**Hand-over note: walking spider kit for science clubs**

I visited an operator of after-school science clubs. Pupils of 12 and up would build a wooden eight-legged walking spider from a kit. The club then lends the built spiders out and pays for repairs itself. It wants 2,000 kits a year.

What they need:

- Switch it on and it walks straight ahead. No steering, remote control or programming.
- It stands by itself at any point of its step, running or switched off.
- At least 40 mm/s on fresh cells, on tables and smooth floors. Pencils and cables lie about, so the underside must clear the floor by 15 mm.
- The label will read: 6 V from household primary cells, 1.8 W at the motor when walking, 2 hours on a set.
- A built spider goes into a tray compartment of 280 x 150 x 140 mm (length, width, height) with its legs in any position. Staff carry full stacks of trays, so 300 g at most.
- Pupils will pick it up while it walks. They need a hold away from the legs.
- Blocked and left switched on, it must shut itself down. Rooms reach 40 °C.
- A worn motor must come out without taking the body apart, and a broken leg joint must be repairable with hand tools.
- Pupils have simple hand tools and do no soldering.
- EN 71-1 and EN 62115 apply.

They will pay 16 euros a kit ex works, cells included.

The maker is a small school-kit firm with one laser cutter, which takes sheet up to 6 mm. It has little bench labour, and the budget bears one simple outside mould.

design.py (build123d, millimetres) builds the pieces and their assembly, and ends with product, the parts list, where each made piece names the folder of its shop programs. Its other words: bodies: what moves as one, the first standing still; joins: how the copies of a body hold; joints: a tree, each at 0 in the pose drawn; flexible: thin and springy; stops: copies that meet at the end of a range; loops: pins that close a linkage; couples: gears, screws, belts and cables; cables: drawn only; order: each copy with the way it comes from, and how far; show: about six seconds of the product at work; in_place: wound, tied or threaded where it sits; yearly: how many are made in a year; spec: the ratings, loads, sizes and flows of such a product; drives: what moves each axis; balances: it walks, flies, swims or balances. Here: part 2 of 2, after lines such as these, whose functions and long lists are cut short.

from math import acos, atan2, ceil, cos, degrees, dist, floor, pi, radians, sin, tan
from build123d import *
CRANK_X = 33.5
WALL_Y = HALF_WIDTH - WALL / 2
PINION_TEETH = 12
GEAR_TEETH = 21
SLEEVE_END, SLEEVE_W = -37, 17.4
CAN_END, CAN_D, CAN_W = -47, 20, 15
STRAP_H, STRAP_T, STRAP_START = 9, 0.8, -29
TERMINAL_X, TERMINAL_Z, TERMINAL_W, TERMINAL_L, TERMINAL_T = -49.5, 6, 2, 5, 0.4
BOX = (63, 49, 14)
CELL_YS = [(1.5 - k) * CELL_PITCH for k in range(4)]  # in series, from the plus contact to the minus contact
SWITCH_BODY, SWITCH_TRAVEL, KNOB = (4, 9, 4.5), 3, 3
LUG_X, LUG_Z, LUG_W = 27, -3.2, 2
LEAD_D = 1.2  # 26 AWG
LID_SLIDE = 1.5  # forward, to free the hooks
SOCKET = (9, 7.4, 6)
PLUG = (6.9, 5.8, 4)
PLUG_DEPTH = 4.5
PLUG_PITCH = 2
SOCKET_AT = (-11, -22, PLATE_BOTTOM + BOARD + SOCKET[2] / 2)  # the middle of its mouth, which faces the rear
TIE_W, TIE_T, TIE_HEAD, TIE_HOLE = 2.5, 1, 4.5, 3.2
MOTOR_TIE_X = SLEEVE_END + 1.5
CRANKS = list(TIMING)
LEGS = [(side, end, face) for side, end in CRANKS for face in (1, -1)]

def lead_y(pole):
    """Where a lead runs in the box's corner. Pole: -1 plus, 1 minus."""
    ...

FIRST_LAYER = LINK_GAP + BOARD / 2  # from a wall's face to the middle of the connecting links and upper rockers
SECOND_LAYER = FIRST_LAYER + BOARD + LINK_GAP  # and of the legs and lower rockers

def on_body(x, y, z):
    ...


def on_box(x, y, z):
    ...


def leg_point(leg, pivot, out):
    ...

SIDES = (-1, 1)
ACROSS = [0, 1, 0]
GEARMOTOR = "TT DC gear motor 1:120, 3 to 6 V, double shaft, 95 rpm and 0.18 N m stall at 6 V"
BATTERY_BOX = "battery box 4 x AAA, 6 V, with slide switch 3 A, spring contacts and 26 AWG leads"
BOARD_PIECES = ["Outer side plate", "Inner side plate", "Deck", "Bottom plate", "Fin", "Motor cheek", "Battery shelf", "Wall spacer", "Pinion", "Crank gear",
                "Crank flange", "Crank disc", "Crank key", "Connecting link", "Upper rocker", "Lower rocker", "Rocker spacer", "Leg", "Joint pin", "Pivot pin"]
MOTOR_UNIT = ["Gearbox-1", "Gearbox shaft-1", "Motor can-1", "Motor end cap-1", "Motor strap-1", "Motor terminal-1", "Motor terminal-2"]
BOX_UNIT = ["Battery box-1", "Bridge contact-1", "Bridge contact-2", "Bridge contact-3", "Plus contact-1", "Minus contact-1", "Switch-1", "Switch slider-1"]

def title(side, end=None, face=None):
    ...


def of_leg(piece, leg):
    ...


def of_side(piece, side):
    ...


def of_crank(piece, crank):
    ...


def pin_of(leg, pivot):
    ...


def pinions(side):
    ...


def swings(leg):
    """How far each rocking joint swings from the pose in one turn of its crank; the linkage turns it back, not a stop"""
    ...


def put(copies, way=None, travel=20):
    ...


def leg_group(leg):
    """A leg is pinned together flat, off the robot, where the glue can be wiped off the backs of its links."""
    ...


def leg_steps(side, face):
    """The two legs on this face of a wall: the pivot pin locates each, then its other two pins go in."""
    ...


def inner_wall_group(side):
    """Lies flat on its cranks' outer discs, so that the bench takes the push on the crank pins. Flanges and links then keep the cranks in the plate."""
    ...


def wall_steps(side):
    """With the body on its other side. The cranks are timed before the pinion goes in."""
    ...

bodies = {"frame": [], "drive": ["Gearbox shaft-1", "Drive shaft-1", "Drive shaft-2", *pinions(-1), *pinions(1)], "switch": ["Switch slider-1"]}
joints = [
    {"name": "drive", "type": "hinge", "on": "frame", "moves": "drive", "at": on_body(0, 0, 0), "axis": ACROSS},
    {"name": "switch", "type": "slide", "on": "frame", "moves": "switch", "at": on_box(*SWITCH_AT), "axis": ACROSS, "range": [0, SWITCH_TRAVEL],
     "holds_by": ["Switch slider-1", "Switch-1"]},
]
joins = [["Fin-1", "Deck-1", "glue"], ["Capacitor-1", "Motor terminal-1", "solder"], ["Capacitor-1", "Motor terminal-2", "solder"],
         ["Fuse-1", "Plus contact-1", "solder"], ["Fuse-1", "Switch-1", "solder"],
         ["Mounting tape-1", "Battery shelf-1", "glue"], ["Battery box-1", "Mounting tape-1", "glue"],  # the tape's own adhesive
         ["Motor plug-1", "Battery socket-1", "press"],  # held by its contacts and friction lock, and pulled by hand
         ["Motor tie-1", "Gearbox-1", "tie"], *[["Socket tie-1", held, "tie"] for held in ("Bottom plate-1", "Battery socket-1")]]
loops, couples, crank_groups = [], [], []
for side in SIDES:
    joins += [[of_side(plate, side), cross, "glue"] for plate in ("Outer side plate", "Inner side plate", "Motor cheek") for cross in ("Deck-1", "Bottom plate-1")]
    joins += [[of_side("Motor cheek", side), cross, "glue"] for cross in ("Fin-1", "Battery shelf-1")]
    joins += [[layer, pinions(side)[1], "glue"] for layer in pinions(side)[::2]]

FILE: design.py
for crank in CRANKS:
    side, end = crank
    name, outer, inner = f"{title(*crank)} crank", (*crank, 1), (*crank, -1)
    square_key = of_crank("Crank key", crank)
    stack = [of_leg("Crank disc", inner), of_leg("Crank flange", inner), of_crank("Crank gear", crank), of_leg("Crank flange", outer), of_leg("Crank disc", outer)]
    bodies[name] = [*stack, square_key, pin_of(outer, "pin"), pin_of(inner, "pin")]
    joins += [[square_key, layer, "glue"] for layer in stack]
    joints.append({"name": name, "type": "hinge", "on": "frame", "moves": name, "at": on_body(end * CRANK_X, side * WALL_Y, 0), "axis": ACROSS})
    couples.append({"follows": name, "drive": "drive", "ratio": -PINION_TEETH / GEAR_TEETH, "between": [of_crank("Crank gear", crank), pinions(side)[1]]})
    crank_groups.append({"group": name, "steps": [put(stack[2:3]), put([square_key], [0, side, 0]),
                                                  put(stack[3:4], [0, side, 0]), put(stack[4:], [0, side, 0]), put(stack[1:2], [0, -side, 0]), put(stack[:1], [0, -side, 0])]})

for leg in LEGS:
    side, end, face = leg
    name, plate = title(*leg), of_side("Outer side plate" if face > 0 else "Inner side plate", side)
    bodies[f"{name} link"] = [of_leg("Connecting link", leg), pin_of(leg, "elbow"), pin_of(leg, "knee")]
    bodies[f"{name} upper rocker"] = [of_leg("Upper rocker", leg), pin_of(leg, "hip")]
    bodies[f"{name} lower rocker"] = [of_leg("Lower rocker", leg)]
    bodies[f"{name} leg"] = [of_leg("Leg", leg)]
    seats = {"pin": of_leg("Crank disc", leg), "upper": plate, "elbow": of_leg("Connecting link", leg), "knee": of_leg("Connecting link", leg), "hip": of_leg("Upper rocker", leg)}
    joins += [[pin_of(leg, pivot), seat, "glue"] for pivot, seat in seats.items()]
    joins += [[of_leg("Pivot pin", leg), seat, "glue"] for seat in (of_leg("Rocker spacer", leg), plate, of_crank("Wall spacer", (side, end)))]
    joins += [[of_leg("Rocker spacer", leg), plate, "glue"]]
    joints += [{"name": f"{name} {joint}", "type": "hinge", "on": on, "moves": f"{name} {moves}", "at": leg_point(leg, pivot, out), "axis": ACROSS, **swings(leg).get(pivot, {})}
               for joint, on, moves, pivot, out in [("crank pin", f"{title(side, end)} crank", "link", "pin", FIRST_LAYER),
                                                    ("knee", f"{name} link", "leg", "knee", SECOND_LAYER),
                                                    ("upper pivot", "frame", "upper rocker", "upper", FIRST_LAYER),
                                                    ("lower pivot", "frame", "lower rocker", "lower", SECOND_LAYER)]]
    loops += [{"between": [f"{name} {a}", f"{name} {b}"], "at": leg_point(leg, pivot, SECOND_LAYER), "axis": ACROSS}
              for a, b, pivot in [("link", "lower rocker", "elbow"), ("upper rocker", "leg", "hip")]]

UP, DOWN, FORWARD, REARWARD = [0, 0, 1], [0, 0, -1], [1, 0, 0], [-1, 0, 0]


def lead(finish, *way):
    return {"d": LEAD_D, "finish": finish, "through": [["frame", point, direction] for point, direction in way]}


def contact_at(pole, x):
    """On the line of a pole of the plug and socket, x from the socket's mouth. Pole: -1 plus, 1 minus."""
    return (on_body(SOCKET_AT[0] + x, SOCKET_AT[1] + pole * PLUG_PITCH / 2, SOCKET_AT[2]), REARWARD)


def from_box(pole, lug_x):
    """From its lug back along the box's corner, and out through the rear wall to the socket."""
    return [*[(on_box(x, lead_y(pole), LUG_Z + LEAD_D / 2), REARWARD) for x in (lug_x, 0, -BOX[0] / 2)], contact_at(pole, SOCKET[0])]


def to_motor(pole):
    """From the plug up behind the screws and under the tie."""
    under_tie = [(on_body(MOTOR_TIE_X + way * TIE_W / 2, -(SLEEVE_W + LEAD_D) / 2 - STRAP_T, pole * LEAD_D * 0.6), REARWARD) for way in (1, -1)]
    return [contact_at(pole, PLUG_DEPTH - PLUG[0]), (on_body(-26, pole - 21, pole - 9), [-0.6, 0.4, 1]), (on_body(-29, -15, pole - 2), [-0.3, 1, 0.4]),
            *under_tie, (on_body(TERMINAL_X + TERMINAL_T / 2, 1.5 - CAN_W / 2 - TERMINAL_L, pole * TERMINAL_Z), REARWARD)]


cables = [
    lead("red plastic", *from_box(-1, LUG_X)),
    lead("red plastic", *to_motor(-1)),
    lead("black plastic", *from_box(1, LUG_X - 2 * LUG_W)),
    lead("black plastic", *to_motor(1)),
]

product = {
    "name": "Wooden eight-legged walking spider robot kit",
    "yearly": 2000,
    "pieces": {
        **{name: {"folder": name.lower().replace(" ", "_"), "material": "MDF", "finish": "MDF"} for name in BOARD_PIECES},
        "Drive shaft": {"folder": "drive_shaft", "material": "ABS", "finish": "#86c04a plastic"},
        "Gearbox": {"bought": GEARMOTOR, "material": "ABS", "finish": "#f2d21e plastic", "grams": 11},
        "Gearbox shaft": {"bought": GEARMOTOR, "material": "acetal (POM)", "finish": "white plastic", "grams": 1.5},
        "Motor can": {"bought": GEARMOTOR, "material": "steel DC01", "finish": "zinc steel", "grams": 15},
        "Motor end cap": {"bought": GEARMOTOR, "material": "PA6", "finish": "#f2d21e plastic", "grams": 1.8},
        "Motor strap": {"bought": GEARMOTOR, "material": "PVC", "finish": "black plastic", "grams": 0.6},
        "Motor terminal": {"bought": GEARMOTOR, "material": "brass C260", "finish": "brass"},
        "Capacitor": {"bought": "ceramic suppression capacitor 100 nF 50 V", "finish": "#c8792a plastic", "grams": 0.1},
        "Motor screw": {"bought": "ISO4762 M3x35"},
        "Washer": {"bought": "ISO7089 M3"},
        "Nut": {"bought": "ISO10511 M3"},
        "Mounting tape": {"bought": "double-sided foam tape 50 x 24 x 1", "material": "foam", "finish": "white plastic", "grams": 0.3},
        "Battery box": {"bought": BATTERY_BOX, "material": "ABS", "finish": "black plastic", "grams": 11},
        "Bridge contact": {"bought": BATTERY_BOX, "material": "spring steel", "finish": "nickel", "grams": 0.5},
        "Plus contact": {"bought": BATTERY_BOX, "material": "spring steel", "finish": "nickel", "grams": 0.3},
        "Minus contact": {"bought": BATTERY_BOX, "material": "spring steel", "finish": "nickel", "grams": 0.5},
        "Switch": {"bought": BATTERY_BOX, "material": "steel DC01", "finish": "nickel", "grams": 0.4},
        "Switch slider": {"bought": BATTERY_BOX, "material": "acetal (POM)", "finish": "black plastic", "grams": 0.1},
        "Battery lid": {"bought": "lid of the 4 x AAA box", "material": "ABS", "finish": "black plastic", "grams": 5},  # it and its screw come with the box
        "Lid screw": {"bought": "TAPPING 2.2x6.5"},
        "Cell": {"bought": "CELL AAA", "grams": 11.5},
        "Fuse": {"bought": "resettable PTC fuse, radial, 60 V, 0.5 A hold, 1 A trip", "finish": "#d9b530 plastic", "grams": 0.3},
        "Battery socket": {"bought": "in-line socket for a JST PH 2-pin plug, keyed, 2 A", "material": "PA6", "finish": "white plastic"},
        "Motor plug": {"bought": "JST PHR-2 plug, keyed, 2 A", "material": "PA6", "finish": "white plastic"},
        **{name: {"bought": "cable tie 100 x 2.5", "material": "PA6", "finish": "black plastic", "flexible": True} for name in ("Motor tie", "Socket tie")},
    },
    "bodies": bodies,
    "joins": joins,
    "joints": joints,
    "stops": [{"joint": "switch", "at": at, "between": ["Switch slider-1", "Switch-1"]} for at in (0, SWITCH_TRAVEL)],
    "loops": loops,
    "couples": couples,
    # The motor has 3 ohm and gives 0.1 N m an ampere over its free 0.15 A; cells and fuse add 1.4 ohm.
    # Behind them it stalls at 0.12 N m on fresh cells and 0.085 at 1.1 V a cell, and runs free at 92 rpm.
    # Walking on its waxed bearings takes 0.017 N m, 0.028 at the peak, with the cranks at 45 rpm. It is not to be run unwaxed.
    "drives": [{"joint": "drive", "by": ["Gearbox-1", "Gearbox shaft-1"], "rated": 0.03, "peak": 0.12, "speed": 550}],
    "balances": True,  # it walks; it also stands by itself with the motor off
    # One rail: 6 V from four AAA cells in series; 0.15 A with the motor free, 0.3 A walking, 1.4 A stalled.
    # Plus contact > fuse > slide switch (3 A, the only stop) > plug > motor > plug > minus contact; plug and 26 AWG bear 2 A.
    # The fuse holds 0.5 A and trips from 1 A, which a stall draws down to 1.1 V a cell; switching off resets it.
    # There is no driver, brake, encoder or sensor, and no lead crosses a joint.
    "cables": cables,
    "order": [
        put(MOTOR_UNIT),
        put(["Capacitor-1"], [0, -1, 0]),  # the plug's two leads are soldered on with it
        {"put": ["Motor tie-1"], "in_place": "tied"},
        *[put([of_side("Motor cheek", side)], [0, side, 0]) for side in SIDES],
        put(["Washer-1", "Washer-2"], [0, -1, 0]),
        put(["Motor screw-1", "Motor screw-2"], [0, -1, 0], 40),
        put(["Washer-3", "Washer-4"], [0, 1, 0]),
        put(["Nut-1", "Nut-2"], [0, 1, 0]),
        put(["Battery shelf-1"], FORWARD, 50),
        put(["Deck-1"], UP),
        put(["Fin-1"], UP),
        *crank_groups,
        *[leg_group(leg) for leg in LEGS],
        *[inner_wall_group(side) for side in SIDES],
        *[step for side in SIDES for step in wall_steps(side)],
        put(["Bottom plate-1"], DOWN),
        *[step for side in SIDES for step in leg_steps(side, 1)],
        put(["Mounting tape-1"], DOWN),
        put(BOX_UNIT, DOWN),
        put(["Fuse-1"], DOWN),  # fuse and socket come soldered to the box
        put([f"Cell-{k + 1}" for k in range(len(CELL_YS))], DOWN),
        {"put": ["Battery lid-1"], "path": [[LID_SLIDE, 0, 0], [0, 0, -20]]},
        put(["Lid screw-1"], DOWN),
        put(["Battery socket-1"], REARWARD, 50),
        {"put": ["Socket tie-1"], "in_place": "tied"},
        put(["Motor plug-1"], REARWARD),
    ],
    "show": [{"move": {"switch": SWITCH_TRAVEL}, "seconds": 0.3},
             {"move": {"drive": 4 * 360 * GEAR_TEETH / PINION_TEETH}, "seconds": 5.5, "steady": True},
             {"move": {"switch": 0}, "seconds": 0.3}],
    "spec": {"grams": 270, "volts": 6, "watts": 1.8, "run_hours": 2, "use": "toy", "loads": [{"joint": "drive", "newton_metres": 0.12}]},
}
